Hello,

We make wellness equipment and sell it through dealers to spas and physiotherapy practices. We want to add a massage robot: an arm on a cabinet beside the couch, which massages the back with a soft palm. We expect to sell 100 a year. It is a premium product, so quality counts for more than price.

The client's back lies 850 mm above the floor, its middle line 450 mm from the cabinet's near face. The palm must press with up to 60 N and make long strokes over 600 mm of the back at up to 0.6 m/s. It has to find the back by itself and follow a breathing person. We want 820 mm of reach from shoulder to wrist. The arm must carry 14 kg, as dealers will offer other heads; these fit an ISO 9409-1-50-7-M6 tool plate.

Clients lie right beside it. If the power fails or someone hits the stop, the palm may not sink more than 5 mm. Staff must then be able to free the client by hand, without mains power. An elbow that touches somebody must be noticed too. No cable may hang off the arm.

Treatment rooms are small: at most 950 x 450 mm of floor, under a 2.4 m ceiling. The whole station should stay under 95 kg. Floors are concrete, and the dealer may drill them. Our controller stands apart and supplies 48 V and 300 W. Massage oil and wet wiping are daily business, so the arm needs IP54, and the palm must come off easily for replacement.

Dealers do the repairs. They should be able to exchange one faulty joint on site without sending back the arm.

Please let us have your proposal.

Kind regards

The designer's answer:

**What the couch asks of the arm**

1. **Shoulder height.** With the palm flat on a back 850 mm up, the wrist rides about 228 mm higher, at 1,078 mm. I put the shoulder at 1,060 mm: a 700 mm cabinet plus 360 mm of base and first link. The arm then works almost level, where its reach counts most.

2. **Load cases.** The hard case is the 14 kg head at full stretch, not the massage. About A2 it gives 14 × 9.81 × 0.946 m = 130 N m. I estimate the moving arm at 20 kg, centred 0.4 m out, which adds 80 N m. Pressing 60 N with the palm's tip, 169 mm aside of A6, asks only 10 N m there.

**An arm that can move its elbow aside**

3. **Bending joints or a lifting column.** Level links on a lifting column hold their weight without motor torque, but they sweep over the client at one height and can't lift the elbow away. Joints that bend up and down can.

4. **Seven axes, not six.** With six, a given position and angle of the palm fix the elbow. The seventh lets the elbow swing clear of the client while the palm stays put. Upper arm and forearm are 420 and 400 mm, which makes the 820 mm.

5. **Torque sensing in every joint.** A force sensor behind the palm would miss an elbow touching somebody, and motor current is blurred by gear friction. So each joint's output passes through a thin web with strain gauges. The highest shear is in the middle size: 176 N m / (2π × 21² × 0.9 mm) = 71 MPa, a quarter of 7075-T6's 290 or so in shear yield. Fatigue at the web's fillets is still to be worked out.

**One joint cartridge in three sizes**

6. **Exchangeable joints.** Gear, bearing, sensor, motor, brake and electronics form one unit, built and zeroed on the bench. Building them straight into the castings would save parts, but a dealer could not swap a joint. Seven different units would multiply spares, so there are three sizes.

7. **Torque.** Strain wave gears give 100 to 160 to 1 in a short, hollow unit. Continuous torque is the lesser of motor × ratio × efficiency and the gear's average limit. The needs are for a load centred at the flange.

| Axis | Needs, N m | Gives, N m | Brake at joint, N m |
|---|---|---|---|
| A2 | 210 | 216 | 2.4 × 160 = 384 |
| A3, A4 | about 97 | 108 | 1.3 × 160 = 208 |
| A5 | about 19 | 81 | 1.3 × 100 = 130 |
| A6 | about 19 | 29 | 0.3 × 120 = 36 |

 A1 is vertical and lifts nothing; it shares A2's size. A7 shares A6's. At 85°/s the shoulder motor turns at 85 / 6 × 160 = 2,267 rpm, below the 2,350 it keeps under rated torque.

8. **Bearings and screws.** One crossed roller bearing per joint, 100, 80 or 60 mm in bore, takes the tilt, so the sensor sees mainly torque. Eight M5 at 4 kN on a 68.5 mm radius keep a shoulder face shut up to 8 × 4 × 68.5 / 2 = 1,100 N m.

**Stopping over a person**

9. **Brakes that need no power.** Springs close them; 48 V opens them. The stop has two channels, the 48 V bus and an enable line, and either one alone closes every brake.

10. **Letting the client out.** A battery-fed rescue line opens only A1, A5, A6 and A7. The palm folds away and the arm swings aside, while A2, A3 and A4 hold it up.

11. **Hidden wires.** Fine-stranded wires run through a fixed-length centre tube in each joint and twist by up to 175° each way. The tube keeps them off the spinning motor shaft. The bus needs eight wires; between the boards, every section has plugs at both ends.

**A skin that sheds oil**

12. **Castings.** The links are A356 sand castings with 4.5 mm walls, bored at each end. Milling such hollow, curved shapes from solid wastes most of the block; die-casting tools don't pay at 100 a year. Printed PA12 covers open the shoulder, elbow and wrist for plugs and screws.

13. **Sealing.** Each joint's seam has a light lip seal. Foam gaskets under the covers are squeezed from 1.5 to 1 mm, set by stops.

**A palm that gives**

14. **Silicone over a spring leaf.** Solid silicone of 6 Shore A would fold at the fingertips; a rigid core would feel hard. A 1 mm leaf of 301 spring steel carries the tip: 60 N, 31 mm beyond its support, gives 328 MPa on its 34 mm width, a third of full-hard 301's yield (965). The drawing must name that temper, and the leaf's key holes need a fatigue sum. One M6 screw pins the whole palm.

**A cabinet that cannot tip**

15. **Anchors, not ballast.** In motion with the full payload, the arm tilts its base with up to 282 N m by estimate. About the near feet's edge, the weight of station and payload holds back 99 kg × 9.81 × 0.21 m = 204 N m. Ballast would need some 40 kg just to balance, and would break the 95 kg limit. Each foot therefore has a lug for a floor anchor, estimated to bear 400 N at most.

16. **Steel carries, oak covers.** The base stands on a 20 mm aluminium riser on a 15 mm steel plate, welded into a frame of 40 mm tube. The oak is 19.5 mm thick, so it takes no load and is free to shrink.

17. **Camera.** A depth camera on a 25 mm mast looks down at 25° from upright. From 1,864 mm up it aims 485 mm from the cabinet's face at back height, 35 mm past the middle line.

**Making**

- Base, links, wrist housing: sand cast, machined, painted. Thick rings and screw bosses need risers and chills, as the thin wall cannot feed them.
- Cartridge housings, sensors: turned and drilled. Motor shafts: turned, flats milled, seats ground.
- Frame: sawn tube and laser-cut plate, welded; the arm plate is drilled afterwards.
- Panels, socket plate, gaskets, leaf: laser cut. Bands: cut and rolled.
- Palm: silicone moulded over leaf and stud.
- Bought: gear sets, frameless motors, brakes, bearings, seals, encoder rings, camera, feet.

**Assembly and service**

1. Build each cartridge; the wave generator enters the meshed cup last, with its motor.
2. On the bench, join base and link 1, links 2 and 3, and links 4 and 5 by their roll joints.
3. Level and anchor the cabinet; bolt the base on from below with four M10.
4. Add the pitch joints and link pairs outward, plugging in as you go; then wrist and A7.
5. Fit covers, bands, flange, tool, mast, camera and panels.
6. For service, part the arm at one bolt circle and its plugs. Stator and rotor are bonded, so a burnt motor means a new motor housing and shaft.

**Check against the brief**

- Reach 820 mm: met.
- 600 mm of back: met with the palm pointing outward, the wrist 641 mm out. Pointing straight in at the stroke's ends, it would take about 818 of the 820 mm, with the elbow almost straight.
- 14 kg: to be tested. By the estimated link masses, A2 holds it continuously at full stretch only if the load's centre lies within about 40 mm of the flange; longer heads must work closer in. This stays open: please tell me where your heads' centres lie; to hold one beyond 40 mm at full stretch, A2 needs a larger gear.
- 60 N: met by calculation at the joints, A6 with 10 of its 29 N m; the leaf's fatigue is open.
- 0.6 m/s along the back: met. At the ends the wrist must move outward at 0.25 m/s, and the elbow gives 0.33. Cross strokes reach only about 0.4 m/s over the middle line.
- Finding and following the back; noticing a touch: to be tested.
- Sinking under 5 mm: estimated at 0.3 mm from rest when power fails, to be tested. Not shown for a palm moving down, nor for the 0.5 s of powered halt after a stop; the controller's limit on downward speed must follow from these.
- Release by hand without mains: to be tested. The arm has the line and the brakes for it; the controller must add the battery and release button, and the stop's two contactors. A 14 kg head could swing down as A5 and A6 open; I must settle whether both then have to stay shut.
- Tool plate: met. No hanging cable: met.
- Floor space: met, 855 x 402 of 950 x 450 mm with the anchor lugs.
- Ceiling: met, about 2,150 of 2,400 mm with the arm upright.
- Under 95 kg: 85 kg estimated, to be weighed.
- 48 V: met. 300 W: open. The 6.3 A fuse fits it (302 W), but the arm may draw 15 A for seconds, 720 W. Can your supply give that? If not, the drives must be capped. The duty is to be tested.
- IP54: to be tested.
- Palm replacement: met, one screw. Joint exchange on site: provided, to be tried by a dealer.
- Price: not costed.
- Weak spot: the wrist housing may show a small shrinkage void between its two rings. I'll have the first castings cut open. If they show one, the spot gets its own chill or riser before release.

design.py (build123d, millimetres) builds the pieces and their assembly, and ends with product, the parts list, where each made piece names the folder of its shop programs. Its other words: bodies: what moves as one, the first standing still; joins: how the copies of a body hold; joints: a tree, each at 0 in the pose drawn; couples: gears, screws, belts and cables; order: each copy with the way it comes from, and how far; show: about six seconds of the product at work; stands: false if it is held, hung or bolted down; mounted: what a wall, door or bench holds; carries: the load of its use; yearly: how many are made in a year; spec: the ratings, loads, sizes and flows of such a product; drives: what moves each axis; tools: tool points with their payload; unit: two parts of one bought reducer or screw; harnesses: wires and cables with their ends, holds and runs, cut to length; tolerances: datums, sizes and fits that matter, by piece. Part 1 of 3:

FILE: design.py
"""Massage robot: a seven-axis, torque-sensing arm of 820 mm reach with a silicone palm, on a wood-topped cabinet with a camera mast."""

import math
from collections import defaultdict, namedtuple
from dataclasses import dataclass
from functools import cache

from build123d import *


# ---------------------------------------------------------------- axes
SHOULDER_HEIGHT, UPPER_ARM, FOREARM, HAND = 360, 420, 400, 126
POSE = {1: 43, 2: 87, 3: 89, 4: -80, 5: -62, 6: 57, 7: 120}  # from the upright arm
TRAVEL = {1: 170, 2: 120, 3: 170, 4: 120, 5: 170, 6: 120, 7: 175}
SPEED = {1: 85, 2: 85, 3: 100, 4: 75, 5: 130, 6: 135, 7: 135}
PEAK = {1: 320, 2: 320, 3: 176, 4: 176, 5: 110, 6: 40, 7: 40}
RATIO = {1: 160, 2: 160, 3: 160, 4: 160, 5: 100, 6: 120, 7: 120}
PAYLOAD = 14

# ---------------------------------------------------------------- skin
SEAM = 0.6  # between two links
BAND_R, BAND_W, BAND_T = 68, 30, 0.8
BAND_AT = {2: 204.5, 4: 184.5}  # from shoulder and elbow to the near edge of the band
LIMB = UPPER_ARM - BAND_AT[2] - BAND_W  # from the far edge to the next pitch axis, in both limbs
WAIST_R, WAIST_Z, WAIST_W = 91, 146, 12  # the band at A1
BAND_SPLIT, BAND_SCREW_ANGLE, BAND_SCREW_IN = 180, 5, 9.5
WRIST_SEAM, WRIST_END, WRIST_END_R = 62, 86, 52
CAST_WALL, COVER_WALL, STOCK = 4.5, 3, 2

# A link flows from one joint circle to the next through oval sections that fan out round its crotch.
# A row: (across, along) on the inner contour, (across, along) on the outer contour, half the width; all from the pitch axis.
SKIN = {
    1: [(-86, 202, 86, 202, 86), (-77, 175, 87, 168, 83), (-48, 145, 94, 122, 77), (-13, 114, 103, 67, 73),
        (2, 95, 110, 6, 75), (6, 87, 93, -50, 80), (4, 84.5, 46, -80, 83.5), (SEAM / 2, 84, SEAM / 2, -84, 84)],
    2: [(-BAND_R, BAND_AT[2], BAND_R, BAND_AT[2], BAND_R), (-64, 178, 74, 170, 68), (-47, 145, 91, 122, 68), (-21, 114, 113, 64, 71),
        (1, 95, 128, 0, 75), (6, 87, 113, -56, 80), (4, 84.5, 62, -80, 83.5), (SEAM / 2, 84, SEAM / 2, -84, 84)],
    3: [(-BAND_R, LIMB, BAND_R, LIMB, BAND_R), (-62, 164, 72, 158, 67), (-37, 129, 86, 113, 64), (-8, 96, 104, 62, 62),
        (3, 78, 112, 7, 63), (6, 71, 93, -43, 65), (4, 68.5, 44, -65, 67), (SEAM / 2, 68, SEAM / 2, -68, 68)],
    4: [(-BAND_R, BAND_AT[4], BAND_R, BAND_AT[4], BAND_R), (-65, 159, 73, 152, 67), (-48, 126, 87, 108, 65), (-17, 97, 106, 58, 65),
        (2, 79, 116, 3, 66), (6, 71, 96, -47, 67), (4, 68.5, 52, -66, 68), (SEAM / 2, 68, SEAM / 2, -68, 68)],
    5: [(-BAND_R, LIMB, BAND_R, LIMB, BAND_R), (-62, 156, 70, 165, 66), (-28, 127, 76, 138, 59), (21, 106, 83, 110, 50), (54, 91, 91, 78, 43),
        (65, 71, 99, 35, 42), (66.5, 57, 98, -16, 47), (65, 52, 85, -46, 50), (WRIST_SEAM + SEAM, 51, WRIST_SEAM + SEAM, -51, 51)],
    6: [(-WRIST_END_R, WRIST_END, WRIST_END_R, WRIST_END, WRIST_END_R), (-52, 74, 57, 50, 57), (-52, 65, 66, -1, 62), (-52.5, 59, 68, -53, 67),
        (-53.5, 55, 35, -87, 67), (-55.5, 52.5, -7, -80, 62), (-58.5, 51.3, -40, -61, 56), (-WRIST_SEAM, 51, -WRIST_SEAM, -51, 51)],
}
SKIN_WAY = {1: (-1, -1), 2: (1, 1), 3: (1, -1), 4: (-1, 1), 5: (-1, -1), 6: (1, 1)}  # across and along, as y and z of the link
SECTIONS_A_ROW = 3

# The covers are cut from the skin by a slanted plane: where it crosses the pitch axis, its slant, and the screws in it (sideways, along).
COVER_PLANE = {2: (48, 16.5), 4: (43, 15), 6: (-1, 37)}
COVER_SCREWS = {2: [(0, -77), (72, 11), (-72, 11), (0, 122)], 4: [(0, -61), (60, 33), (-60, 33), (0, 120)], 6: [(58, -32), (-58, -32)]}
COVER_SCREWS[6].append((0, 82.5))  # holds the wrist cover's long end down on its gasket
COVER_BOSS_R, COVER_BOSS_DEPTH, COVER_SEAT = 7, 11, 3.2
COVER_FLUTE = {2: 8, 4: 7, 6: 11}  # all screws but that at a cover's long end lie in open flutes of this width
GASKET_T, GASKET_GAP, COVER_STOP_R = 1.5, 1, 3.5  # closed-cell foam, squeezed by a third when the cover's stops touch
SEAL_T, SEAL_W, SEAL_GROOVE, SEAL_LAND = 2.4, 3, 1.45, 2.5  # the lip of the seal in each joint's seam is bent back by 0.35

# ---------------------------------------------------------------- base
BASE_FOOT_R, BASE_SHOULDER_R, BASE_SHOULDER_Z, BASE_TOP_R = 132, 115, 131, 97
BASE_FLAT, BASE_FLAT_TURN = (125, 104), -15  # the flat back: its distance from the axis at foot and shoulder, and its direction
BASE_FLUTE_R, BASE_FLUTE_DEPTH, BASE_FLUTE_TURN = 5, 3.5, -92  # the index flute at the foot
BASE_WALL, BASE_RIM, BASE_MOUTH_R = 4.5, 9, 78
BASE_BOLT_R, BASE_BOSS_R, BASE_BOSS_H = 107.5, 10.5, 24
BASE_PIN, BASE_PIN_PLAY, BASE_PIN_SLOT = (6, 16, 7), 0.05, 2  # dowels: diameter, length, how far they stand out; their travel in a slot
SOCKET_PLATE_R, SOCKET_PLATE_T, SOCKET_SCREW_R, SOCKET_RECESS = 88, 2, 83, 2.5
SOCKET_AT, SOCKET_PIN_R, EARTH_AT = (60, 0), 5.5, (36, -38)

# ---------------------------------------------------------------- tool flange to ISO 9409-1-50-7-M6, and tool
FLANGE_R, FLANGE_Z, FLANGE_SHOULDER = 47.5, 96, 120
SCALLOP_W, SCALLOP_Z, SCALLOP_TURN = 10, 113.5, 25  # the flange's six screws stand in open scallops of its rim
ISO_PCD, ISO_BORE, ISO_DEPTH, ISO_SPIGOT, ISO_PIN = 50, 31.5, 6, 63, 6
FLANGE_FLOOR = 1  # closes the centring recess
BARREL_R, BARREL_BORE_R, BARREL_FLOOR = 35, 12.5, 9
LOCK_Z, LOCK_LEAD = 200, 11  # the screw that pins the palm's stud, and the plain part of its hole
STUD_R, STUD_END, STUD_HEAD_R, STUD_HEAD = 6, -17, 10, 1.5
PALM_Z, PALM_TILT = 208, 19
PLATE_L, PLATE_W, PLATE_T, PLATE_X = 98, 74, 6, 5
TONGUE_L, TONGUE_W, TONGUE_H, TONGUE_LIP, TONGUE_GROOVE = 84, 56, 6, 1.5, 0.8  # the palm's rim snaps in behind the tongue
BLADE_T, BLADE_TIP, BLADE_TIP_R, BLADE_HEEL, BLADE_HEEL_R = 1, 64, 14, -8, 26
BLADE_KEYS, BLADE_KEY_D = [(60, 0), (69, 0)], 4  # the silicone keys through these holes
PALM = [(6, 18, 63, 39), (17, 25, 76, 46), (31, 21, 63, 34)]  # depth, middle, half length, half width
PALM_HOLLOW = (-10, 25, 4)  # place, diameter, depth

# ---------------------------------------------------------------- cabinet and mast
TOP, TOP_T = 700, 20  # the height above the floor
CABINET_X, CABINET_Y = (-575, 165), (-215, 180)
PANEL_T, TUBE, RAIL_WALL, LEG_WALL, LEG_Z, FOOT_PLATE_T = 1.5, 40, 2, 4, 35, 10
ARM_PLATE_T, ARM_PLATE_FRONT, CABLE_WAY_R, LOW_RAIL_Z = 15, -135, 92, 70
PANEL_SCREW_Z = (120, 600)
FOOT_R, FOOT_T, FOOT_LUG = 25, 5, 54  # each foot's sole has a lug for a floor anchor
MAST_D, MAST_WALL = 25, 4
MAST_FOOT, MAST_TOP, MAST_BEND, MAST_REACH, MAST_TURN = 460, 1700, 100, 400, -90
MAST_RISE = 25  # the mast's arm rises, so that the camera under it looks at the middle of the back
MAST_SCREW_Z, CABLE_EXIT_Z, CABLE_EXIT_D = (480, 620), 330, 20
CLIP_Z, CLIP_LOOP, CAMERA_CABLE_D = 200, (9, 3.2), 4.5  # the cable's clip on the leg; its loop, aside of the screw and off the leg
CAMERA = (30, 124, 26)  # along the mast's arm, across it, high
CAMERA_SCREWS, BRACKET_R, BRACKET_L = 45, 16.5, 40

# ---------------------------------------------------------------- fasteners and fits
# The screws of the arm are set with thread locker, which also seals their holes.
PITCH = {2: 0.4, 2.5: 0.45, 3: 0.5, 4: 0.7, 5: 0.8, 6: 1, 8: 1.25, 10: 1.5}
HEAD = {2: 3.8, 2.5: 4.5, 3: 5.5, 4: 7, 5: 8.5, 6: 10, 8: 13, 10: 16}  # ISO 4762, class 12.9
BUTTON = {2.5: (4.7, 1.4), 3: (5.7, 1.65), 4: (7.6, 2.2), 6: (10.5, 3.3)}  # ISO 7380
CLEAR = {2: 2.4, 2.5: 2.9, 3: 3.4, 4: 4.5, 5: 5.5, 6: 6.6, 8: 9, 10: 11}
SINK = {2: 4.4, 2.5: 5, 3: 6.2, 4: 8, 5: 9.5, 6: 11}
PLAY = 0.025  # a side, on the links' pilots and on bonded seats
TRUE = 0.004  # a side, on the pilots and sliding seats that centre gear, motor and encoders, h5 in H6
CAST_PLAY = 0.08  # a side, where a drive goes into a casting
SNUG = 0.005  # a side, where bearings are pressed on steel, k5
GRIP = 0.015  # a side, where wave generators, centre tubes and the outputs' encoder rings are pressed
GRIP_BAND = dict(shaft="h5", pilot="JS7", tube="h6")  # on the sizes as drawn: the generator's ground seat, the cup pilot's bore, the ground tube
PIN_PLAY = 0.03  # on the diameter, where a dowel slips in
SLOT_PLAY, SLOT_TRAVEL = 0.05, 0.6  # of the second dowel in a torque sensor: across its slot, and along it
NIP = 0.15  # a crossed roller bearing, up to 0.12 under its width, stands so far out of its seats: its clamps always bear on the rings
EDGE = 0.4  # the usual lead-in on a turned edge
EDGE_BREAK = 0.3  # on cut edges that a hand meets


# ---------------------------------------------------------------- drives
@dataclass(eq=False)
class Drive:
    """One size of joint cartridge. z runs from the output face to the board; the plugs lie toward +x."""

    name: str
    bolts: int  # into each of the two links
    bolt: float
    bolt_r: float
    flange_r: float
    body_r: float
    rim: float  # thickness of the sensor's rim
    clamp: float  # of the outer clamp ring
    flange: float  # of the housing's flange
    link_flange: float  # of a pitch link under its screws
    face: float  # where the sensor's gauged face lies
    web: tuple  # its shear web: inner radius, outer radius, thickness
    roller: tuple  # crossed roller bearing: bore, outside, width
    inner_clamp: tuple  # thickness, screw, its length
    gear: int  # frame size of the strain wave set
    gear_average: float  # N m that it bears on average
    efficiency: float
    spline: tuple  # outside, width, bolt circle, screw length
    cup: tuple  # length, boss, bore, bolt circle, boss thickness, screw, its length
    hub: float  # bore of the wave generator and of the brake's hub
    neck: float  # from the gear to the front motor bearing
    motor: tuple  # outside, stack, end winding, stator bore, rotor bore
    motor_rating: tuple  # N m all day, A for that, rpm without load
    ball: tuple  # motor bearings: name, bore, outside, width
    seal: tuple  # on the shaft: outside, width
    tube: tuple  # outside, wall
    tube_ball: tuple  # name, outside, width
    shield: float  # thickness of the end shield
    brake: tuple  # outside, length, screw circle radius, screw, its length, N m
    post_r: float  # circle of the board's spacers
    screws: dict  # lengths
    grams: dict

    def __post_init__(self):
        self.clamp_z = self.rim + 0.5
        self.roller_z = self.clamp_z + self.clamp
        self.roller_end = self.roller_z + self.roller[2]
        self.seat = self.roller_z + self.flange
        shoulder = round(0.6 * self.roller[2]) / 2
        self.lip_r = self.roller[0] / 2 + shoulder  # the output seal runs on it
        self.throat_r = self.roller[1] / 2 - shoulder
        self.pitch_r = self.gear * 1.27
        self.cup_room_r = round(self.pitch_r + 0.8, 1)
        self.inner_screw_r = round((self.cup_room_r + self.roller[0] / 2) / 2, 1)
        self.spline_z = self.roller_end + self.inner_clamp[0] + 1 + self.bolt
        self.spline_end = self.spline_z + self.spline[1]
        self.cup_z = self.spline_end - self.cup[0]
        self.hub_z = self.cup_z - SHIM
        self.ring_end = self.spline_z + self.spline[3] + 0.5  # the gear housing ends just behind the tips of the spline's screws
        self.spigot_r = self.spline[2] / 2 - self.bolt
        self.seal_z = self.spline_end + 1
        self.ball_z = self.spline_end + self.neck
        self.spring_z = self.ball_z - SPRING_ROOM
        self.stack_z = self.ball_z + self.ball[3] + 1
        self.stack_end = self.stack_z + self.motor[1]
        self.shield_z = self.stack_end + self.motor[2] + 1
        self.can_r = self.motor[0] / 2 + 5
        self.can_end = self.shield_z + SPIGOT
        self.brake_z = self.shield_z + self.shield
        self.rear_ball_z = self.brake_z - self.ball[3]
        self.brake_end = self.brake_z + self.brake[1]
        self.shaft_r = self.ball[1] / 2
        self.collar_r = self.shaft_r + 1.3  # bears on an inner ring only
        self.hub_r = self.hub / 2
        self.end_r = self.hub_r - FLAT  # the shaft's end is round, and lies under the flat
        self.shaft_end = self.brake_end
        self.sleeve_z = self.shaft_end - self.tube_ball[2] + 1  # the motor's encoder ring begins
        self.clip_z = self.sleeve_z - CLIP_T - 0.3  # the brake's hub ends at a snap ring
        self.board_z = self.brake_end + 7
        self.track_z = self.board_z - READ_HEAD_H - READ_GAP
        self.pin = (self.bolt + 1, 2 * self.bolt + 2)  # dowels: diameter, length
        self.pin_out = min(self.pin[0], 5)
        self.lead_r = self.brake[0] / 2 + 3
        self.notch_r = max(self.lead_r, TRACKS["motor"][2] + 5)  # the board's notches keep the leads off the motor's ring
        self.keeper = 3 if self.bolt > 3 else 2.5


SHIM, SPIGOT, FOIL_T, FLAT = 1, 2, 0.4, 0.5
WEB_FILLET, WINDING_FILLET = 1, 2
MOTOR_FLANGE, MOTOR_SCREWS = 4, (15, 75, 135, 225, 285, 345)  # uneven, so that the motor goes on one way only
SPRING_T, SPRING_ROOM, SPRING_WAVES = 0.4, 1, 3
SPRING = {"6805": (2.5, 44), "6803": (1.8, 37)}  # wave washers, by their bearings: free height, N when fitted
SEAL_TRACK_HRC, SEAL_TRACK_DEPTH = 52, 0.6  # a motor shaft's hard skin under the lip of its seal
CLIP_T, CLIP = 1.2, {15: (14.4, 1.5), 22: (21.2, 1.75)}  # snap rings SW, by their shafts: diameter of the groove, radial width
TUBE_FLOOR, TUBE_GRIP, TUBE_LIP = 1, 3, 0.6  # the centre tube's stop in the cup pilot; its seat in the output's encoder ring, and that ring's stop
SENSOR_BOARD_R, SENSOR_BOARD_T, SENSOR_SCREW_R, SENSOR_HOLE_R = 19.5, 1, 11.8, 4
SENSOR_LIFT, SENSOR_SPACER_R, SENSOR_FLAT = 1, 2, 13  # the board stands on the hub, clear of the web; the gauges' tail comes up past its flat
# Each encoder ring has a master track of 32 pole pairs and a nonius track of 31: pole width, the two tracks' radii, and the ring's.
TRACKS = dict(output=(1.28, (13.04, 9.44), 14.5), motor=(2, (20.37, 16.37), 21.8))
READ_HEAD_H, READ_GAP, RING_T, RING_GAP = 2.9, 0.4, 1.6, 0.8
BOARD_T, BOARD_HOLE_R, BOARD_SLOT, BOARD_POSTS = 1.6, 4, 2.5, (-80, 0, 80)
TIE_POST_AT, TIE_POST_D, TIE_POST_H, TIE_POST_HOLE = (0, 6), 3, 8, 1.5
LOW_POST_H = 3  # at both ends of A7: under the floor of the tool flange, and beside the motor of A6
MOTOR_LEAD_ANGLE, BRAKE_LEAD_ANGLE = 22, -22

SHOULDER = Drive(
    "Shoulder", bolts=8, bolt=5, bolt_r=68.5, flange_r=75, body_r=59, rim=11, clamp=8.5, flange=14, link_flange=8, face=4.5, web=(28, 38, 1),
    roller=(100, 116, 8), inner_clamp=(4, 4, 25), gear=32, gear_average=216, efficiency=0.65, spline=(110, 14, 100, 25), cup=(37.8, 52, 26, 40, 7, 8, 16),
    hub=23, neck=6, motor=(85, 23, 5.5, 63, 51), motor_rating=(2.4, 11.4, 2650), ball=("6805", 25, 37, 7), seal=(32, 4), tube=(12, 1),
    tube_ball=("6701-2RS", 18, 4), shield=5, brake=(56, 18, 24, 2.5, 20, 2.4), post_r=32.5, screws=dict(keeper=16, pitch=30, roll=25, output=16, board=30),
    grams=dict(spline=445, cup=178, generator=240, stator=460, rotor=191, roller=140, brake=290, tube_ball=3))
ARM = Drive(
    "Arm", bolts=8, bolt=4, bolt_r=55, flange_r=60, body_r=46, rim=9, clamp=7, flange=14, link_flange=9.5, face=3, web=(21, 31, 0.9),
    roller=(80, 96, 8), inner_clamp=(3, 3, 20), gear=25, gear_average=108, efficiency=0.65, spline=(85, 10, 75, 16), cup=(31.8, 40, 20, 30, 5, 6, 12),
    hub=23, neck=7, motor=(70, 18, 5, 51, 40), motor_rating=(1.25, 8.2, 3650), ball=("6805", 25, 37, 7), seal=(32, 4), tube=(12, 1),
    tube_ball=("6701-2RS", 18, 4), shield=5, brake=(56, 12, 24, 2.5, 12, 1.3), post_r=32.5, screws=dict(keeper=16, pitch=30, roll=25, output=12, board=25),
    grams=dict(spline=210, cup=84, generator=100, stator=271, rotor=112, roller=110, brake=180, tube_ball=3))
WRIST = Drive(
    "Wrist", bolts=6, bolt=3, bolt_r=40, flange_r=44, body_r=35.5, rim=7, clamp=5, flange=8.5, link_flange=7, face=-3.5, web=(14, 20, 0.8),
    roller=(60, 71, 5), inner_clamp=(2.5, 2.5, 20), gear=17, gear_average=39, efficiency=0.7, spline=(60, 6.5, 54, 12), cup=(27.9, 27.2, 11, 19, 4, 5, 10),
    hub=16, neck=6, motor=(50, 11, 4, 35, 26), motor_rating=(0.34, 2.1, 3400), ball=("6803", 17, 26, 5), seal=(23, 3), tube=(8, 0.8),
    tube_ball=("MR128-2RS", 12, 3.5), shield=4, brake=(38, 8, 16, 2, 8, 0.3), post_r=27.5, screws=dict(keeper=10, pitch=20, roll=16, output=8, board=25),
    grams=dict(spline=75, cup=30, generator=40, stator=98, rotor=41, roller=38, brake=62, tube_ball=1))
DRIVE = {1: SHOULDER, 2: SHOULDER, 3: ARM, 4: ARM, 5: ARM, 6: WRIST, 7: WRIST}
# A board is the overlap of a disc on the axis and a disc moved toward the plugs: radius, second radius, its offset.
BOARD_OUTLINE = {SHOULDER: (40, 44, 23), ARM: (40, 44, 23), WRIST: (34.5, 60, 42)}
# Its sockets, as x, y and direction. The bus has two: one for the harness through the centre tube, one for that within the link.
SOCKETS = {ARM: dict(tube=(22.5, 0, 0), link=(15, -20, 90), motor=(19, 19, 90), brake=(26, -22, 90), sensor=(6, -11, 0)),
           WRIST: dict(tube=(19.5, -1.5, 0), link=(17.5, -20, 90), motor=(18.5, 21, 130), brake=(16.5, -11, 0), sensor=(6, -13, 180))}
SOCKETS[SHOULDER] = SOCKETS[ARM]
SENSOR_SOCKET_AT, FOIL_SOCKET_AT = (-7.5, 12.3, 90), (0, -6, 0)  # both lie flat, to clear the floor of the tool flange
BUS_PINS = ["+48V", "GND", "CAN_H", "ENABLE", "+48V", "GND", "CAN_L", "RESCUE"]
SENSOR_PINS = ["+3V3", "GND", "SCK_A", "MOSI_A", "MISO_A", "SCK_B", "MOSI_B", "MISO_B"]
FOIL_PINS = ["GAUGE_AP", "GAUGE_AN", "+3V3", "GND", "GAUGE_BN", "GAUGE_BP"]
BRAKE_PINS = ["BRAKE_FEED", "BRAKE"]

# The base and links 2, 4 and 6 hold the drives' housings; links 1, 3, 5 and the flange are screwed to their outputs.
HOUSED_IN = {1: 0, 2: 2, 3: 2, 4: 4, 5: 4, 6: 6, 7: 6}
OUTPUT_ON = {1: 1, 2: 1, 3: 3, 4: 3, 5: 5, 6: 5, 7: 7}
X, Y, Z = Vector(1, 0, 0), Vector(0, 1, 0), Vector(0, 0, 1)
DRIVE_PLANE = {
    1: Plane(Z * (WAIST_Z + WAIST_W - 0.5), X, -Z),
    2: Plane(Y * (SEAM / 2 - SHOULDER.seat), Z, Y),
    3: Plane(Z * (BAND_AT[2] + BAND_W - 0.5), Y, -Z),
    4: Plane(Y * (ARM.seat - SEAM / 2), Z, -Y),
    5: Plane(Z * (BAND_AT[4] + BAND_W - 0.5), -Y, -Z),
    6: Plane(Y * (-WRIST_SEAM - 8), -Z, Y),
    7: Plane(Z * (HAND - 16), Y, -Z),
}
SKIRT = 12  # a rolling link reaches so far over its drive's output
SEAT_RING = 14  # depth of the tapped rings in the castings
# The output screws of A3 and A5, by the angle that turns them under the three access holes which face the cover's opening
SCREWS_AT_TURN = {0: (-1, 0, 1), 135: (2, 3, 4), 225: (5, 6)}

FRAME = [Pos(0, 0, TOP)]  # of the base, then of each link, at the crossing of its axes
FRAME.append(FRAME[0] * Pos(0, 0, SHOULDER_HEIGHT) * Rot(0, 0, 180 + POSE[1]))
FRAME.append(FRAME[1] * Rot(0, POSE[2], 0))
FRAME.append(FRAME[2] * Pos(0, 0, UPPER_ARM) * Rot(0, 0, POSE[3]))
FRAME.append(FRAME[3] * Rot(0, -POSE[4], 0))
FRAME.append(FRAME[4] * Pos(0, 0, FOREARM) * Rot(0, 0, POSE[5]))
FRAME.append(FRAME[5] * Rot(0, POSE[6], 0))
FRAME.append(FRAME[6] * Rot(0, 0, POSE[7]))
PALM_PLACE = Pos(0, 0, PALM_Z) * Rot(0, -PALM_TILT, 0)


def drive_place(axis):
    return FRAME[HOUSED_IN[axis]] * DRIVE_PLANE[axis].location


def drive_in(link, axis):
    """Where a drive lies in a link's own coordinates."""
    return DRIVE_PLANE[axis].location if link == HOUSED_IN[axis] else FRAME[link].inverse() * drive_place(axis)


# ================================================================ features
UP, DOWN = (Align.CENTER, Align.CENTER, Align.MIN), (Align.CENTER, Align.CENTER, Align.MAX)
FLIP = Rot(180, 0, 0)

# Holes of one kind. Each place is a mouth, with z out of the metal. sink: diameter and depth of a counterbore.
Holes = namedtuple("Holes", "places d depth tapped blind sink reamed", defaults=(False, False, None, False))
# The outer and the inner contour of a turned piece, as (r, z) with z rising.
Turning = namedtuple("Turning", "outside inside")


def polar(r, angle):
    return r * math.cos(math.radians(angle)), r * math.sin(math.radians(angle))


def on_circle(r, count, z, start=0.0, facing=1):
    """Mouths on a bolt circle; count is their number, or their angles."""
    angles = [start + 360 * k / count for k in range(count)] if isinstance(count, int) else count
    return [Pos(*polar(r, a), z) * (FLIP if facing < 0 else Location()) for a in angles]


def round_rim(r, count, z, start=0.0):
    """Mouths of radial holes."""
    angles = [start + 360 * k / count for k in range(count)] if isinstance(count, int) else count
    return [Rot(0, 0, a) * Pos(r, 0, z) * Rot(0, 90, 0) for a in angles]


def sunk(screw):
    return SINK[screw], screw + 0.4


def drill(*kinds):
    """Cuts holes into the part that is being built. A blind thread is drilled two pitches deeper."""
    for h in kinds:
        with Locations(*h.places):
            Cylinder(h.d / 2, h.depth, align=DOWN, mode=Mode.SUBTRACT)
            if h.tapped and h.blind:
                Cylinder((h.d - PITCH[h.d]) / 2, h.depth + 2 * PITCH[h.d], align=DOWN, mode=Mode.SUBTRACT)
            if h.sink:
                Cylinder(h.sink[0] / 2, h.sink[1], align=DOWN, mode=Mode.SUBTRACT)


def radial_slots(slots, travel):
    """Cuts holes that are drawn out toward the axis into the part that is being built."""
    for mouth in slots.places:
        toward = mouth.inverse().position
        with BuildSketch(Plane(mouth)) as slot:
            SlotCenterToCenter(travel, slots.d, rotation=math.degrees(math.atan2(toward.Y, toward.X)))
        extrude(slot.sketch, -slots.depth, mode=Mode.SUBTRACT)


def stepped(start, outside, inside, edge=EDGE):
    """A turned section from its steps, each (radius, where it ends), with every standing edge chamfered."""
    chains = []
    for steps, way in ((outside, 1), (inside, -1)):
        points, z0 = [], start
        for k, (r, z1) in enumerate(steps):
            before = edge if k == 0 else min(edge, way * (r - steps[k - 1][0]))
            after = edge if k == len(steps) - 1 else min(edge, way * (r - steps[k + 1][0]))
            points += [(r - way * before, z0), (r, z0 + before)] if before > 0 else [(r, z0)]
            points += [(r, z1 - after), (r - way * after, z1)] if after > 0 else [(r, z1)]
            z0 = z1
        chains.append([p for p, q in zip(points, [None] + points) if q is None or math.dist(p, q) > 1e-6])
    return Turning(*chains)


def turn(section, mode=Mode.ADD):
    """Revolves a section into the part that is being built."""
    revolve(Face(Wire.make_polygon([(r, 0, z) for r, z in section.outside + section.inside[::-1]])), Axis.Z, mode=mode)


def disc(place, r, z0, z1, mode=Mode.ADD):
    """A plain round step or bore along the z of a place."""
    with Locations(place * Pos(0, 0, z0)):
        Cylinder(r, z1 - z0, align=UP, mode=mode)


def face_groove(inner, outer, mouth, floor, corner):
    """Sinks a ring with rounded corners into a face of the part that is being built."""
    with BuildSketch(Plane.XZ) as section, Locations(((inner + outer) / 2, mouth)):
        RectangleRounded(outer - inner, 2 * abs(floor - mouth), corner)
    revolve(section.sketch.face(), Axis.Z, mode=Mode.SUBTRACT)


def ring(bore_r, r, z0, z1, edge=0.3):
    with BuildPart() as part:
        turn(stepped(z0, [(r, z1)], [(bore_r, z1)], edge))
    return part.part


def make_cap_screw(d, length):
    """ISO 4762."""
    with BuildPart() as screw:
        Cylinder(HEAD[d] / 2, d, align=UP)
        Cylinder(d / 2, length, align=DOWN)
        with BuildSketch(Plane.XY.offset(d)):
            RegularPolygon(0.4 * d, 6, major_radius=False)
        extrude(amount=-0.55 * d, mode=Mode.SUBTRACT)
    return screw.part


def make_button_screw(d, length):
    """ISO 7380."""
    across, high = BUTTON[d]
    with BuildPart() as screw:
        with BuildSketch(Plane.XZ):
            with BuildLine():
                Polyline((0.4 * d, high), (0, high), (0, -length), (d / 2, -length), (d / 2, 0), (across / 2, 0), (across / 2, 0.15 * high))
                RadiusArc((across / 2, 0.15 * high), (0.4 * d, high), -0.7 * across)
            make_face()
        revolve(axis=Axis.Z)
        with BuildSketch(Plane.XY.offset(high)):
            RegularPolygon(0.31 * d, 6, major_radius=False)
        extrude(amount=-0.6 * high, mode=Mode.SUBTRACT)
    return screw.part


def make_dowel(d, length):
    """ISO 2338."""
    with BuildPart() as pin:
        Cylinder(d / 2, length, align=UP)
        chamfer(pin.edges().filter_by(GeomType.CIRCLE), 0.4)
    return pin.part


# ================================================================ the joint cartridge
# Four patterns share the bolt circle, a quarter of a pitch apart:
#   0  the output screws, reached through the gear housing and the clamp ring, and in a roll joint also through the link's ring
#   1  a roll joint's mounting screws, reached through the sensor's rim
#   2  a pitch joint's mounting screws, from inside the link into the clamp ring
#   3  the keeper screws, which hold the cartridge together on the bench
def bolt_circle(j, quarter, z, facing, every=1):
    return on_circle(j.bolt_r, j.bolts // every, z, quarter * 90 / j.bolts, facing)


# Two dowels carry the torque from the sensor's rim into its link, and one clocks the housing in the other link. All are pressed into the links.
# The rim takes its pair in a round hole and a radial slot, so that their distance may scatter. Both are blind, so that no dowel can reach the clamp ring.
# A cartridge gets its zero on the bench, from its dowel holes, and keeps it in any arm.
def output_pins(j, facing):
    return on_circle(j.bolt_r, 2, 0, 270 / j.bolts, facing)


def output_slot(j):
    return Holes(output_pins(j, -1)[1:], j.pin[0] + SLOT_PLAY, j.pin_out + 0.5, blind=True)


def pin_seats(j, mouths):
    return Holes(mouths, j.pin[0], j.pin[1] - j.pin_out, blind=True, reamed=True)


def housing_pin(j, facing):
    return bolt_circle(j, 3, j.seat, facing)[1:2]


def sensor_section(j):
    outside = [(j.flange_r - PLAY, j.rim), (j.lip_r, j.roller_z), (j.roller[0] / 2, j.roller_end - NIP)]
    inside = [(j.cup[2] / 2, j.hub_z), (j.cup_room_r, j.roller_end - NIP)]
    step_r = j.roller[0] / 2 + 1
    if j is SHOULDER:  # a lip for the board's screws
        inside.insert(0, (9, j.hub_z - 4.3))
    if j.face < 0:
        return stepped(j.face, [(step_r, 0)] + outside, inside)
    return stepped(0, outside, [(step_r, j.face)] + inside)


def web_groove(j):
    """Leaves the sensor's web standing: inner radius, outer radius, mouth, floor, corner."""
    return *j.web[:2], j.face, j.hub_z - j.web[2], WEB_FILLET


def sensor_holes(j):
    thick, screw, length = j.inner_clamp
    for_flange = dict(flange=Holes(on_circle(j.bolt_r, j.bolts, 0, SCALLOP_TURN, -1), 4, j.rim, tapped=True)) if j is WRIST else {}
    return dict(
        cup=Holes(on_circle(j.cup[3] / 2, j.bolts, j.face, 0, -1), j.cup[5], j.hub_z - j.face, tapped=True),
        board=Holes(on_circle(SENSOR_SCREW_R, 2, j.face, 180 / j.bolts, -1), 2, (j.hub_z - 4.3 if j is SHOULDER else j.hub_z) - j.face, tapped=True),
        clamp=Holes(on_circle(j.inner_screw_r, j.bolts, j.face, 180 / j.bolts, -1), CLEAR[screw], j.roller_end - j.face,
                    sink=(SINK[screw], j.roller_end + thick - length - j.face)),
        access=Holes(bolt_circle(j, 1, j.rim, 1), SINK[j.bolt], j.rim),
        output=Holes(bolt_circle(j, 0, j.rim, 1), CLEAR[j.bolt], j.rim, sink=sunk(j.bolt)),
        dowel=Holes(output_pins(j, -1)[:1], j.pin[0] + PIN_PLAY, output_slot(j).depth, blind=True, reamed=True), **for_flange)


def make_torque_sensor(j):
    """The output flange: its rim turns in the crossed roller bearing, and the gear's torque reaches it through a thin, closed web in shear.
    Peak torque strains the middle of the web by 870, 860 and 510 millionths in the three sizes, which gives 1.7, 1.7 and 1 mV/V; its root bears 71 MPa at most."""
    with BuildPart() as sensor:
        turn(sensor_section(j))
        face_groove(*web_groove(j))
        drill(*sensor_holes(j).values())
        radial_slots(output_slot(j), SLOT_TRAVEL)
    return sensor.part


def clamp_ring_section(j):
    return stepped(j.clamp_z, [(j.flange_r - 0.3, j.roller_z)], [(j.throat_r, j.roller_z)])


def clamp_ring_holes(j):
    return dict(
        access=Holes(bolt_circle(j, 0, j.clamp_z, -1), HEAD[j.bolt] + 0.4, j.clamp),
        roll=Holes(bolt_circle(j, 1, j.clamp_z, -1), CLEAR[j.bolt], j.clamp, sink=(HEAD[j.bolt] + 0.4, j.bolt + 0.4)),
        pitch=Holes(bolt_circle(j, 2, j.clamp_z, -1), j.bolt, j.clamp, tapped=True),
        keeper=Holes(bolt_circle(j, 3, j.clamp_z, -1, every=2), j.keeper, j.clamp, tapped=True))


def make_clamp_ring(j):
    with BuildPart() as clamp:
        turn(clamp_ring_section(j))
        drill(*clamp_ring_holes(j).values())
    return clamp.part


def inner_clamp_holes(j):
    thick, screw, _ = j.inner_clamp
    return Holes(on_circle(j.inner_screw_r, j.bolts, j.roller_end + thick, 180 / j.bolts), screw, thick, tapped=True)


def make_inner_clamp(j):
    with BuildPart() as clamp:
        with BuildSketch(Plane.XY.offset(j.roller_end)):
            Circle(j.lip_r)
            Circle(j.cup_room_r, mode=Mode.SUBTRACT)
        extrude(amount=j.inner_clamp[0])
        drill(inner_clamp_holes(j))
    return clamp.part


def gear_housing_section(j):
    """The throat clears the bearing's inner ring, and then closes in round the inner clamp: the wall is nowhere under 3 thick."""
    clamp_room = (max(j.lip_r, j.spline[0] / 2) + 0.5, j.roller_end + j.inner_clamp[0] + 0.5)
    throat = [(j.throat_r, j.roller_end + 0.8), clamp_room] if clamp_room[0] < j.throat_r else [clamp_room]
    inside = [(j.roller[1] / 2, j.roller_end), *throat, (j.spline[0] / 2, j.spline_end), (j.spigot_r, j.ring_end)]
    return stepped(j.roller_z + NIP, [(j.flange_r - CAST_PLAY, j.seat), (j.body_r - CAST_PLAY, j.ring_end)], inside, 0.3)


def motor_screw_circle(j, z):
    return on_circle((j.can_r + j.body_r) / 2, MOTOR_SCREWS, z)


def gear_housing_holes(j):
    return dict(
        access=Holes(bolt_circle(j, 0, j.seat, 1), HEAD[j.bolt] + 0.4, j.flange),
        mount=Holes(bolt_circle(j, 1, j.seat, 1) + bolt_circle(j, 2, j.seat, 1), CLEAR[j.bolt], j.flange),
        keeper=Holes(bolt_circle(j, 3, j.seat, 1, every=2), CLEAR[j.keeper], j.flange, sink=sunk(j.keeper)),
        dowel=Holes(housing_pin(j, 1), j.pin[0] + PIN_PLAY, j.flange, reamed=True),
        motor=Holes(motor_screw_circle(j, j.ring_end), 2.5, 4.7, tapped=True, blind=True),
        spline=Holes(on_circle(j.spline[2] / 2, 12, j.spline_end, 0, -1), j.bolt, j.ring_end - j.spline_end, tapped=True))


def make_gear_housing(j):
    """Seats for the output bearing and the circular spline. It is open behind, where the wave generator enters the meshed cup and the motor is centred."""
    with BuildPart() as housing:
        turn(gear_housing_section(j))
        drill(*gear_housing_holes(j).values())
    return housing.part


def winding_groove(j):
    """Room for the front end winding round the bearing's boss: inner radius, outer radius, mouth, floor, corner."""
    outer = j.motor[0] / 2 - 1.2
    return max(j.ball[2] / 2 + 3, outer - 13), outer, j.stack_z, j.stack_z - j.motor[2] - 1, WINDING_FILLET


def motor_housing_section(j):
    outside = [(j.spigot_r - TRUE, j.ring_end), (j.body_r - 0.2, j.ring_end + MOTOR_FLANGE), (j.can_r, j.can_end)]
    inside = [(j.seal[0] / 2, j.spring_z), (j.ball[2] / 2 + TRUE, j.stack_z - 1), (winding_groove(j)[1], j.stack_z), (j.motor[0] / 2 + PLAY, j.can_end)]
    return stepped(j.seal_z, outside, inside, 0.3)


def motor_housing_holes(j):
    return dict(
        flange=Holes(motor_screw_circle(j, j.ring_end + MOTOR_FLANGE), CLEAR[2.5], MOTOR_FLANGE),
        shield=Holes(on_circle(j.can_r - 2.5, (45, 135, 225, 315) + BOARD_POSTS * (j is WRIST), j.can_end), 2.5, 7.5, tapped=True, blind=True))


def make_motor_housing(j):
    """Seats for seal and stator, and for the front bearing, which slides against its spring. Its flange is set with liquid gasket, and closes the gear's grease room."""
    with BuildPart() as housing:
        turn(motor_housing_section(j))
        face_groove(*winding_groove(j))
        drill(*motor_housing_holes(j).values())
    return housing.part


def shield_section(j):
    boss_r = min(j.ball[2] / 2 + 2.5, j.brake[2] - 1.2)
    outside = [(boss_r, j.shield_z), (j.motor[0] / 2 + PLAY - TRUE, j.can_end), (j.can_r, j.brake_z)]
    return stepped(j.stack_end + 2, outside, [(j.seal[0] / 2, j.rear_ball_z), (j.ball[2] / 2 + TRUE, j.brake_z)])


def shield_holes(j):
    """In the wrist the board's screws go on into the housing."""
    return dict(
        rim=Holes(on_circle(j.can_r - 2.5, 4, j.brake_z, 45), CLEAR[2.5], j.shield),
        brake=Holes(on_circle(j.brake[2], 3, j.brake_z, 60), j.brake[3], j.shield, tapped=True),
        board=Holes(on_circle(j.post_r, BOARD_POSTS, j.brake_z), CLEAR[2.5] if j is WRIST else 2.5, j.shield, tapped=j is not WRIST),
        leads=Holes(on_circle(j.lead_r, 1, j.brake_z, MOTOR_LEAD_ANGLE), 4.5 if j is WRIST else 6.5, j.shield))


def make_end_shield(j):
    """The rear bearing locates the rotor, and takes the wave generator's thrust, 200 N at most, both ways: its outer ring is shut in between
    this shield's shoulder and the brake's counter plate. The spring holds it against that plate, so what play there is only widens the encoder's gap."""
    with BuildPart() as shield:
        turn(shield_section(j))
        drill(*shield_holes(j).values())
    return shield.part


def shaft_section(j, stock=0.0):
    """stock: left on the seats and journals for grinding."""
    journal_r, bearing_r = j.shaft_r + SNUG + stock, j.tube_ball[1] / 2
    (_, front_end, front_r), (rear_z, rear_end, rear_r) = shaft_seats(j)
    outside = [(front_r + stock, front_end), (journal_r, j.stack_z - 1), (j.collar_r, j.stack_z), (j.motor[4] / 2 - PLAY, j.stack_end),
               (j.motor[4] / 2 + 1, j.stack_end + 1), (j.collar_r, j.rear_ball_z), (journal_r, rear_z), (rear_r + stock, rear_end), (j.end_r - PLAY, j.shaft_end)]
    inside = [(bearing_r - 0.75, j.shaft_end - j.tube_ball[2]), (bearing_r + PLAY / 2, j.shaft_end)]
    return stepped(j.spline_z, outside, inside, 0.25)


def shaft_seats(j):
    """For the wave generator and for the brake's hub: from, to, radius."""
    return [(j.spline_z, j.spline_end, j.hub_r + GRIP), (j.brake_z - 0.3, j.clip_z, j.hub_r - PLAY / 2)]


def clip_groove(j):
    """Radius, from, to."""
    return CLIP[2 * j.end_r][0] / 2, j.clip_z, j.clip_z + CLIP_T + 0.1


def driving_flat(r, z0, z1, mode):
    """Takes a flat off the shaft that is being built, or adds one to a hub's bore."""
    with Locations((r - FLAT, 0, z0)):
        Box(2 * FLAT, 0.8 * r, z1 - z0, align=(Align.MIN, Align.CENTER, Align.MIN), mode=mode)


def make_motor_shaft(j):
    """Hollow. Flats drive the wave generator, which is pressed on, and the brake's hub, which slides on. The rotor is bonded against a shoulder.
    The rear bearing's inner ring lies between a collar and that hub, with a snap ring behind. Nothing is pressed in or on the thin end:
    the tube's bearing and the encoder ring are set with retaining compound, so that the bearing keeps its play. The seal's track is hardened."""
    groove_r, *groove = clip_groove(j)
    with BuildPart() as shaft:
        turn(shaft_section(j))
        add(ring(groove_r, j.shaft_r, *groove, edge=0), mode=Mode.SUBTRACT)
        for z0, z1, _ in shaft_seats(j):
            driving_flat(j.hub_r - PLAY, z0, z1, Mode.SUBTRACT)
    return shaft.part


def pilot_section(j):
    r, tube_r, z0 = j.cup[2] / 2 - TRUE, j.tube[0] / 2, tube_ends(j)[0]
    outside = [(r, j.hub_z), (j.cup[1] / 2, j.cup_z), (r, j.cup_z + 4)]
    return stepped(z0 - TUBE_FLOOR, outside, [(tube_r - j.tube[1], z0), (tube_r - GRIP, j.cup_z + 4)], 0.2)


def pilot_holes(j):
    return dict(cup=Holes(on_circle(j.cup[3] / 2, j.bolts, j.cup_z), CLEAR[j.cup[5]], SHIM))


def make_cup_pilot(j):
    """Centres the cup on the sensor and holds the centre tube, which is pressed in to a floor; its flange is clamped between cup and sensor."""
    with BuildPart() as pilot:
        turn(pilot_section(j))
        drill(*pilot_holes(j).values())
    return pilot.part


def tube_ends(j):
    return j.hub_z - 4 + TUBE_FLOOR, j.track_z - RING_T + TUBE_GRIP


def tube_section(j):
    r, (z0, z1) = j.tube[0] / 2, tube_ends(j)
    return stepped(z0, [(r, z1)], [], 0.3)._replace(inside=[(r - j.tube[1], z0), (r - j.tube[1], z1)])


def make_centre_tube(j):
    """Keeps the wires off the motor shaft and brings the output's angle to the board. Its length, faced to 0.03, sets the output encoder's gap.
    It slides in its bearing, and comes out with the output group."""
    with BuildPart() as tube:
        turn(tube_section(j))
    return tube.part


def press_seats(j):
    """The bands of the seats that hold by their fit alone, each with a point on it."""
    (front, shoulder, seat_r), tube_r = shaft_seats(j)[0], j.tube[0] / 2
    found = {"motor shaft": (seat_r, (front + shoulder) / 2, GRIP_BAND["shaft"]), "cup pilot": (tube_r - GRIP, j.cup_z, GRIP_BAND["pilot"]),
             "centre tube": (tube_r, j.cup_z, GRIP_BAND["tube"])}
    return {f"{j.name} {piece}": {"features": [{"at": [-r, 0, z], "size": band}]} for piece, (r, z, band) in found.items()}


def board_outline(j):
    """The wires of the centre tube slip out through a slot, so that the board is changed without unthreading them."""
    r, second, offset = BOARD_OUTLINE[j]
    with BuildSketch() as outline:
        Circle(r)
        with Locations((offset, 0)):
            Circle(second, mode=Mode.INTERSECT)
        for angle in (MOTOR_LEAD_ANGLE, BRAKE_LEAD_ANGLE):  # notches for the leads
            with Locations(polar(j.notch_r + 10.5, angle)):
                SlotCenterToCenter(20, 6, rotation=angle, mode=Mode.SUBTRACT)
        Circle(BOARD_HOLE_R, mode=Mode.SUBTRACT)
        Rectangle(r, BOARD_SLOT, align=(Align.MAX, Align.CENTER), mode=Mode.SUBTRACT)
    return outline.sketch


def make_drive_board(j):
    with BuildPart() as board:
        extrude(board_outline(j), BOARD_T)
        drill(Holes(on_circle(j.post_r, BOARD_POSTS, BOARD_T), 2.7, BOARD_T), Holes([Pos(*TIE_POST_AT, BOARD_T)], TIE_POST_HOLE, BOARD_T))
    return board.part


def sensor_board_outline():
    with BuildSketch() as outline:
        Circle(SENSOR_BOARD_R)
        Circle(SENSOR_HOLE_R, mode=Mode.SUBTRACT)
        with Locations((0, -SENSOR_FLAT)):
            Rectangle(2 * SENSOR_BOARD_R, SENSOR_BOARD_R, align=(Align.CENTER, Align.MAX), mode=Mode.SUBTRACT)
    return outline.sketch


def make_sensor_board():
    with BuildPart() as board:
        extrude(sensor_board_outline(), SENSOR_BOARD_T)
        drill(Holes(on_circle(SENSOR_SCREW_R, 2, SENSOR_BOARD_T), 2.2, SENSOR_BOARD_T), Holes([Pos(*TIE_POST_AT, SENSOR_BOARD_T)], TIE_POST_HOLE, SENSOR_BOARD_T))
    return board.part


# ---------------------------------------------------------------- bought parts of the cartridge
def spline_holes(j):
    return Holes(on_circle(j.spline[2] / 2, 12, j.spline_z, 0, -1), CLEAR[j.bolt], j.spline[1])


def make_circular_spline(j):
    with BuildPart() as spline:
        turn(stepped(j.spline_z, [(j.spline[0] / 2 - TRUE, j.spline_end)], [(j.pitch_r + 0.1, j.spline_end)]))
        drill(spline_holes(j))
    return spline.part


def cup_holes(j):
    return Holes(on_circle(j.cup[3] / 2, j.bolts, j.cup_z + j.cup[4]), CLEAR[j.cup[5]], j.cup[4])


def make_flexspline(j):
    """Round and without its teeth; in the set it runs oval"""
    r, wall, boss_r, z = j.pitch_r - 0.2, 0.03 * j.pitch_r, j.cup[1] / 2, j.cup_z
    outside = [(boss_r, z), (boss_r, z + 0.4), (r - 3, z + 0.4), (r - 0.3, z + 3), (r - 0.3, j.spline_z - 1), (r, j.spline_z), (r, j.spline_end)]
    inside = [(j.cup[2] / 2 + 0.3, z), (j.cup[2] / 2, z + 0.3), (j.cup[2] / 2, z + j.cup[4]), (boss_r, z + j.cup[4]), (boss_r, z + 0.4 + wall),
              (r - 3.4, z + 0.4 + wall), (r - wall, z + 3.4), (r - wall, j.spline_end)]
    with BuildPart() as cup:
        turn(Turning(outside, inside))
        drill(cup_holes(j))
    return cup.part


def make_wave_generator(j):
    with BuildPart() as plug:
        turn(stepped(j.spline_z, [(0.97 * j.pitch_r - 0.3, j.spline_end)], [(j.hub_r, j.spline_end)], 0.3))
        driving_flat(j.hub_r, j.spline_z + 0.4, j.spline_end - 0.4, Mode.ADD)
        with BuildSketch(Plane.XY.offset(j.spline_end)):  # gap between the races of its thin bearing
            Circle(0.88 * j.pitch_r)
            Circle(0.76 * j.pitch_r, mode=Mode.SUBTRACT)
        extrude(amount=-j.spline[1] / 2, mode=Mode.SUBTRACT)
    return plug.part


def make_stator(j):
    r, bore_r, winding = j.motor[0] / 2, j.motor[3] / 2, j.motor[2]
    with BuildPart() as stator:
        turn(stepped(j.stack_z - winding, [(r - 1.8, j.stack_z), (r, j.stack_end), (r - 1.8, j.stack_end + winding)],
                     [(bore_r + 0.5, j.stack_z), (bore_r, j.stack_end), (bore_r + 0.5, j.stack_end + winding)], 0.3))
    return stator.part


def make_rotor(j):
    return ring(j.motor[4] / 2, j.motor[3] / 2 - 0.6, j.stack_z, j.stack_end)


def raceway(bore, outside, width, play=0.0):
    """The steps along which a bearing's two parts meet."""
    shoulder, groove = (bore / 2 + share * (outside - bore) + play for share in (0.16, 0.1))
    return [(shoulder, 0.25 * width + play), (groove, 0.75 * width - play), (shoulder, width)]


def make_inner_ring(bore, outside, width):
    with BuildPart() as inner:
        turn(stepped(0, raceway(bore, outside, width), [(bore / 2, width)], 0.15))
    return inner.part


def make_outer_ring(bore, outside, width):
    """With the balls or rollers."""
    with BuildPart() as outer:
        turn(stepped(0, [(outside / 2, width)], raceway(bore, outside, width, 0.05), 0.15))
    return outer.part


def make_wave_spring(j):
    """Pushes the front bearing rearward, and so preloads both, at any width that they are supplied in. It is drawn as fitted, 0.1 into each of its seats."""
    half = (SPRING_ROOM + 0.2 - SPRING_T) / 2
    rims = [Edge.make_spline([Vector(*polar(r, a), half + polar(half, SPRING_WAVES * a)[0] - 0.1) for a in range(0, 360, 15)], periodic=True)
            for r in (j.seal[0] / 2, j.ball[2] / 2 - 0.15)]
    with BuildPart() as spring:
        add(Solid.extrude(Face.make_surface_from_curves(*rims), Z * SPRING_T))
    return spring.part


def make_lip_seal(shaft_r, r, width):
    """Lip and rim are drawn into what they press on."""
    with BuildPart() as seal:
        lip = [(shaft_r + 0.5, 0), (shaft_r - 0.3, 0.6 * width), (shaft_r - 0.3, 0.8 * width), (shaft_r + 0.6, 0.8 * width),
               (shaft_r + 1, 0.3 * width), (r - 0.8, 0.3 * width), (r - 0.8, width)]
        turn(Turning([(r + 0.12, 0), (r + 0.12, width)], lip))
    return seal.part

def brake_holes(j):
    _, length, screw_r, screw, screw_length, _ = j.brake
    return Holes(on_circle(screw_r, 3, j.brake_end, 60), CLEAR[screw], length, sink=(SINK[screw], length + 1.6 * screw - screw_length))


def make_brake(j):
    """Counter plate, armature and coil body, with the slot in which the lined disc turns."""
    bore_r = (j.ball[1] + j.ball[2]) // 2 / 2  # the plate covers the bearing's outer ring
    with BuildPart() as brake:
        turn(stepped(j.brake_z, [(j.brake[0] / 2, j.brake_end)], [(bore_r, j.brake_z + 1.5), (j.brake[2] - 2, j.brake_z + 3.7), (bore_r, j.brake_end)], 0.2))
        drill(brake_holes(j))
    return brake.part


def make_brake_disc(j):
    """The hub and the lined disc that floats on it, as one piece"""
    outside = [(j.collar_r, j.brake_z + 1.6), (j.brake[2] - 2.5, j.brake_z + 3.6), (j.collar_r, j.clip_z)]
    with BuildPart() as hub:
        turn(stepped(j.brake_z, outside, [(j.hub_r, j.clip_z)], 0.15))
        driving_flat(j.hub_r, j.brake_z + 0.3, j.clip_z - 0.3, Mode.ADD)
    return hub.part


def make_snap_ring(j):
    r, z, _ = clip_groove(j)
    with BuildPart() as clip:
        with BuildSketch(Plane.XY.offset(z)):
            Circle(r + CLIP[2 * j.end_r][1])
            Circle(r, mode=Mode.SUBTRACT)
            Rectangle(2 * r, 2.5, align=(Align.MIN, Align.CENTER), mode=Mode.SUBTRACT)
        extrude(amount=CLIP_T)
    return clip.part


def make_motor_encoder_ring(j):
    """A steel cup with the magnet on its rim; its floor stops on the shaft's end. A puller under its rim draws both rings off, which frees brake and motor."""
    recess_r, under = TRACKS["output"][2] + 0.5, j.track_z - RING_T
    with BuildPart() as carrier:
        turn(stepped(j.sleeve_z, [(j.collar_r, j.brake_end + 0.5), (recess_r + 1.5, under), (TRACKS["motor"][2], j.track_z)],
                     [(j.end_r, j.shaft_end), (j.tube_ball[1] / 2 - 0.5, under - RING_GAP), (recess_r, j.track_z)], 0.2))
    return carrier.part


def make_output_encoder_ring(j):
    """A steel disc with the magnet on its face. Its hub is pressed on the centre tube until its lip meets the tube's end."""
    r, end = j.tube[0] / 2, tube_ends(j)[1]
    with BuildPart() as carrier:
        turn(stepped(j.track_z - RING_T, [(TRACKS["output"][2], j.track_z), (r + 1.2, end + TUBE_LIP)], [(r - GRIP, end), (r - j.tube[1], end + TUBE_LIP)], 0.15))
    return carrier.part


def make_gauge_foil(j):
    """A polyimide ring on the sensor's web, with four shear rosettes for each of the two bridges, in turn round its middle. Its flat tail is among the harnesses."""
    inner, outer, _, floor, corner = web_groove(j)
    return ring(inner + corner + 0.2, outer - corner - 0.2, floor - FOIL_T, floor, edge=0)


def make_sensor_spacer():
    return ring(1.1, SENSOR_SPACER_R, 0, SENSOR_LIFT, edge=0)


def make_lead_bush(j):
    r = shield_holes(j)["leads"].d / 2
    return ring(r - 0.5, r - PLAY, -j.shield, 0, edge=0.15)


def make_tube_liner(j):
    """Stands out of the centre tube at both ends, and keeps the wires off its edges."""
    r, (z0, z1) = j.tube[0] / 2 - j.tube[1], tube_ends(j)
    return ring(r - 0.2, r - 2 * PLAY, z0 - TUBE_FLOOR - 0.5, z1 + TUBE_LIP + 0.5, edge=0)


def make_spacer(length):
    return ring(1.35, 2.5, 0, length, edge=0)


def make_tie_post(height):
    with BuildPart() as post:
        Cylinder(TIE_POST_D / 2, height, align=UP)
        disc(Location(), TIE_POST_D / 2 + 0.3, height - 0.8, height)
        Cylinder(TIE_POST_HOLE / 2 - 0.05, 1.5, align=DOWN)
    return post.part


# ================================================================ the links
def flowing(rows):
    """The rows with others between them, on a Catmull-Rom curve, each with its rate of change."""
    ends = [[2 * a - b for a, b in zip(rows[0], rows[1])], *rows, [2 * a - b for a, b in zip(rows[-1], rows[-2])]]
    for n in range((len(rows) - 1) * SECTIONS_A_ROW + 1):
        k = min(n // SECTIONS_A_ROW, len(rows) - 2)
        t = n / SECTIONS_A_ROW - k
        cubics = [(b, (c - a) / 2, a - 2.5 * b + 2 * c - d / 2, 1.5 * (b - c) + (d - a) / 2) for a, b, c, d in zip(*ends[k:k + 4])]
        yield [p + t * (q + t * (r + t * s)) for p, q, r, s in cubics], [q + t * (2 * r + 3 * t * s) for _, q, r, s in cubics]


@cache
def skin(link, wall=0.0):
    """A link's outer body, or with a wall the room inside it."""
    across, along = SKIN_WAY[link]
    rows, sections = list(flowing(SKIN[link])), []
    for k, (row, rate) in enumerate(rows):
        inner, outer = Vector(0, row[0], row[1]), Vector(0, row[2], row[3])
        if k in (0, len(rows) - 1):
            inward = [(outer - inner).normalized(), (inner - outer).normalized()]
        else:
            inward = [Vector(0, -rate[1], rate[0]).normalized(), Vector(0, rate[3], -rate[2]).normalized()]
        inner, outer = (Vector(0, across * p.Y, along * p.Z) for p in (inner + inward[0] * wall, outer + inward[1] * wall))
        middle, half, side = (inner + outer) / 2, (inner - outer) / 2, X * (row[4] - wall)
        sections.append([middle + half * c + side * s for c, s in (polar(1, 10 * n) for n in range(19))])
    right = Face.make_surface_from_array_of_points(sections, tol=0.01, min_deg=3, max_deg=3)
    halves = [right, right.mirror(Plane.YZ)]
    rims = Wire.combine([edge for half in halves for edge in half.edges() if abs((edge @ 0.5).X) > 1], 1e-3)
    return Solid(Shell(halves + [Face(rim) for rim in rims]))


def cover_plane(link):
    """On the casting's rim: x sideways, z out into the cover."""
    across, (offset, slant) = SKIN_WAY[link][0], COVER_PLANE[link]
    c, s = polar(1, slant)
    return Plane((0, across * offset, 0), X * -across, (0, across * c, -s))


def cover_places(link, height=0.0):
    return [cover_plane(link).location * Pos(x, y, height) for x, y in COVER_SCREWS[link]]


def cover_lugs(link, r, fluted_only=False):
    """A lug from each cover screw out to the wall, in the cover's plane."""
    with BuildSketch() as lugs:
        for x, y in COVER_SCREWS[link][:-1] if fluted_only else COVER_SCREWS[link]:
            outward = Vector(x, 0 if x else y).normalized()
            SlotCenterPoint(Vector(x, y) + outward * 12, (x, y), 2 * r)
    return lugs.sketch


# One end of a casting, in the coordinates of its drive. way: the sign of z out of the mouth.
# bores: (radius, floor) from the mouth inward; neck: the radius under a band, and where it meets the skin.
End = namedtuple("End", "place way mouth bores sleeve_r neck")


def link_end(link, axis):
    j, place, rolls = DRIVE[axis], drive_in(link, axis), axis % 2
    if link == HOUSED_IN[axis] and rolls:
        bores = [(j.flange_r, j.seat), (j.body_r + 1, j.seat + SEAT_RING)]
        if axis == 1:
            return End(place, -1, SKIRT + SEAM, bores, j.flange_r + 6, None)
        if axis == 7:
            return End(place, -1, j.seat, [(j.body_r, j.seat + 11)], j.flange_r + 11, (j.flange_r + 1, place.position.Z - WRIST_END))
        return End(place, -1, SKIRT + SEAM, bores, j.flange_r + 14, (BAND_R - BAND_T, BAND_W - 0.5))
    if link == HOUSED_IN[axis]:
        if axis == 6:
            bores = [(j.flange_r + 0.5, j.seat), (j.body_r, j.seat + j.link_flange + 1)]
            return End(place, -1, -place.position.Y - WRIST_SEAM, bores, j.flange_r + 16, None)
        return End(place, -1, j.seat, [(j.body_r, j.seat + 12)], j.flange_r + 16, None)
    if rolls:
        neck_r = WAIST_R - BAND_T if axis == 1 else BAND_R - BAND_T - 0.5
        return End(place, 1, SKIRT, [(j.flange_r, 0), (j.bolt_r - 6, -j.screws["output"] - 1)], neck_r + 5, (neck_r, -0.5))
    if axis == 6:
        return End(place, 1, -place.position.Y - WRIST_SEAM - SEAM, [(j.flange_r, 0), (j.bolt_r - 6, -9)], j.flange_r + 6.5, None)
    return End(place, 1, j.seat - SEAM, [(j.flange_r + 1, 4), (j.flange_r, 0), (j.bolt_r - 7, -j.screws["output"] - 1)], j.flange_r + 6.5, None)


def seam_seal_r(axis):
    """The inner radius of the groove. It lies in the mouths of links 1, 3 and 5, and for the flange in the wrist collar."""
    return DRIVE[axis].flange_r + (SEAL_LAND if axis < 7 else 0)


def make_seam_seal(axis):
    """Its light lip leans outward and runs on the next link's bare, milled face, outside the drive's access holes. At A1 it drags 0.3 N m"""
    r = seam_seal_r(axis)
    outside = [(r + SEAL_W - 0.1, 0), (r + SEAL_W - 0.1, 0.7), (r + 1.1, 0.7), (r + 1.1, 1.1), (r + 2.6, SEAL_T - 0.3), (r + 2.6, SEAL_T)]
    with BuildPart() as seal:
        turn(Turning(outside, [(r, 0), (r, 1.2), (r + 1.9, SEAL_T)]))
    return seal.part


def mouth_place(end):
    """On the finished face of a mouth, z pointing out."""
    return end.place * Pos(0, 0, end.mouth) * (FLIP if end.way < 0 else Location())


def link_axes(link):
    return [axis for axis in (link, link + 1) if axis in DRIVE]


def band_place(link):
    """The band's near edge, with x toward its split."""
    return Pos(0, 0, WAIST_Z - SHOULDER_HEIGHT if link == 1 else BAND_AT[link]) * Rot(0, 0, 270 if link == 1 else BAND_SPLIT)


def band_sizes(link):
    """Outer radius, width, and how far the screws lie from the near edge."""
    return (WAIST_R, WAIST_W, WAIST_W / 2) if link == 1 else (BAND_R, BAND_W - SEAM, BAND_SCREW_IN)


def band_holes(link):
    r, _, inset = band_sizes(link)
    return Holes(round_rim(r, (-BAND_SCREW_ANGLE, BAND_SCREW_ANGLE), inset), CLEAR[2.5], 2 * BAND_T)
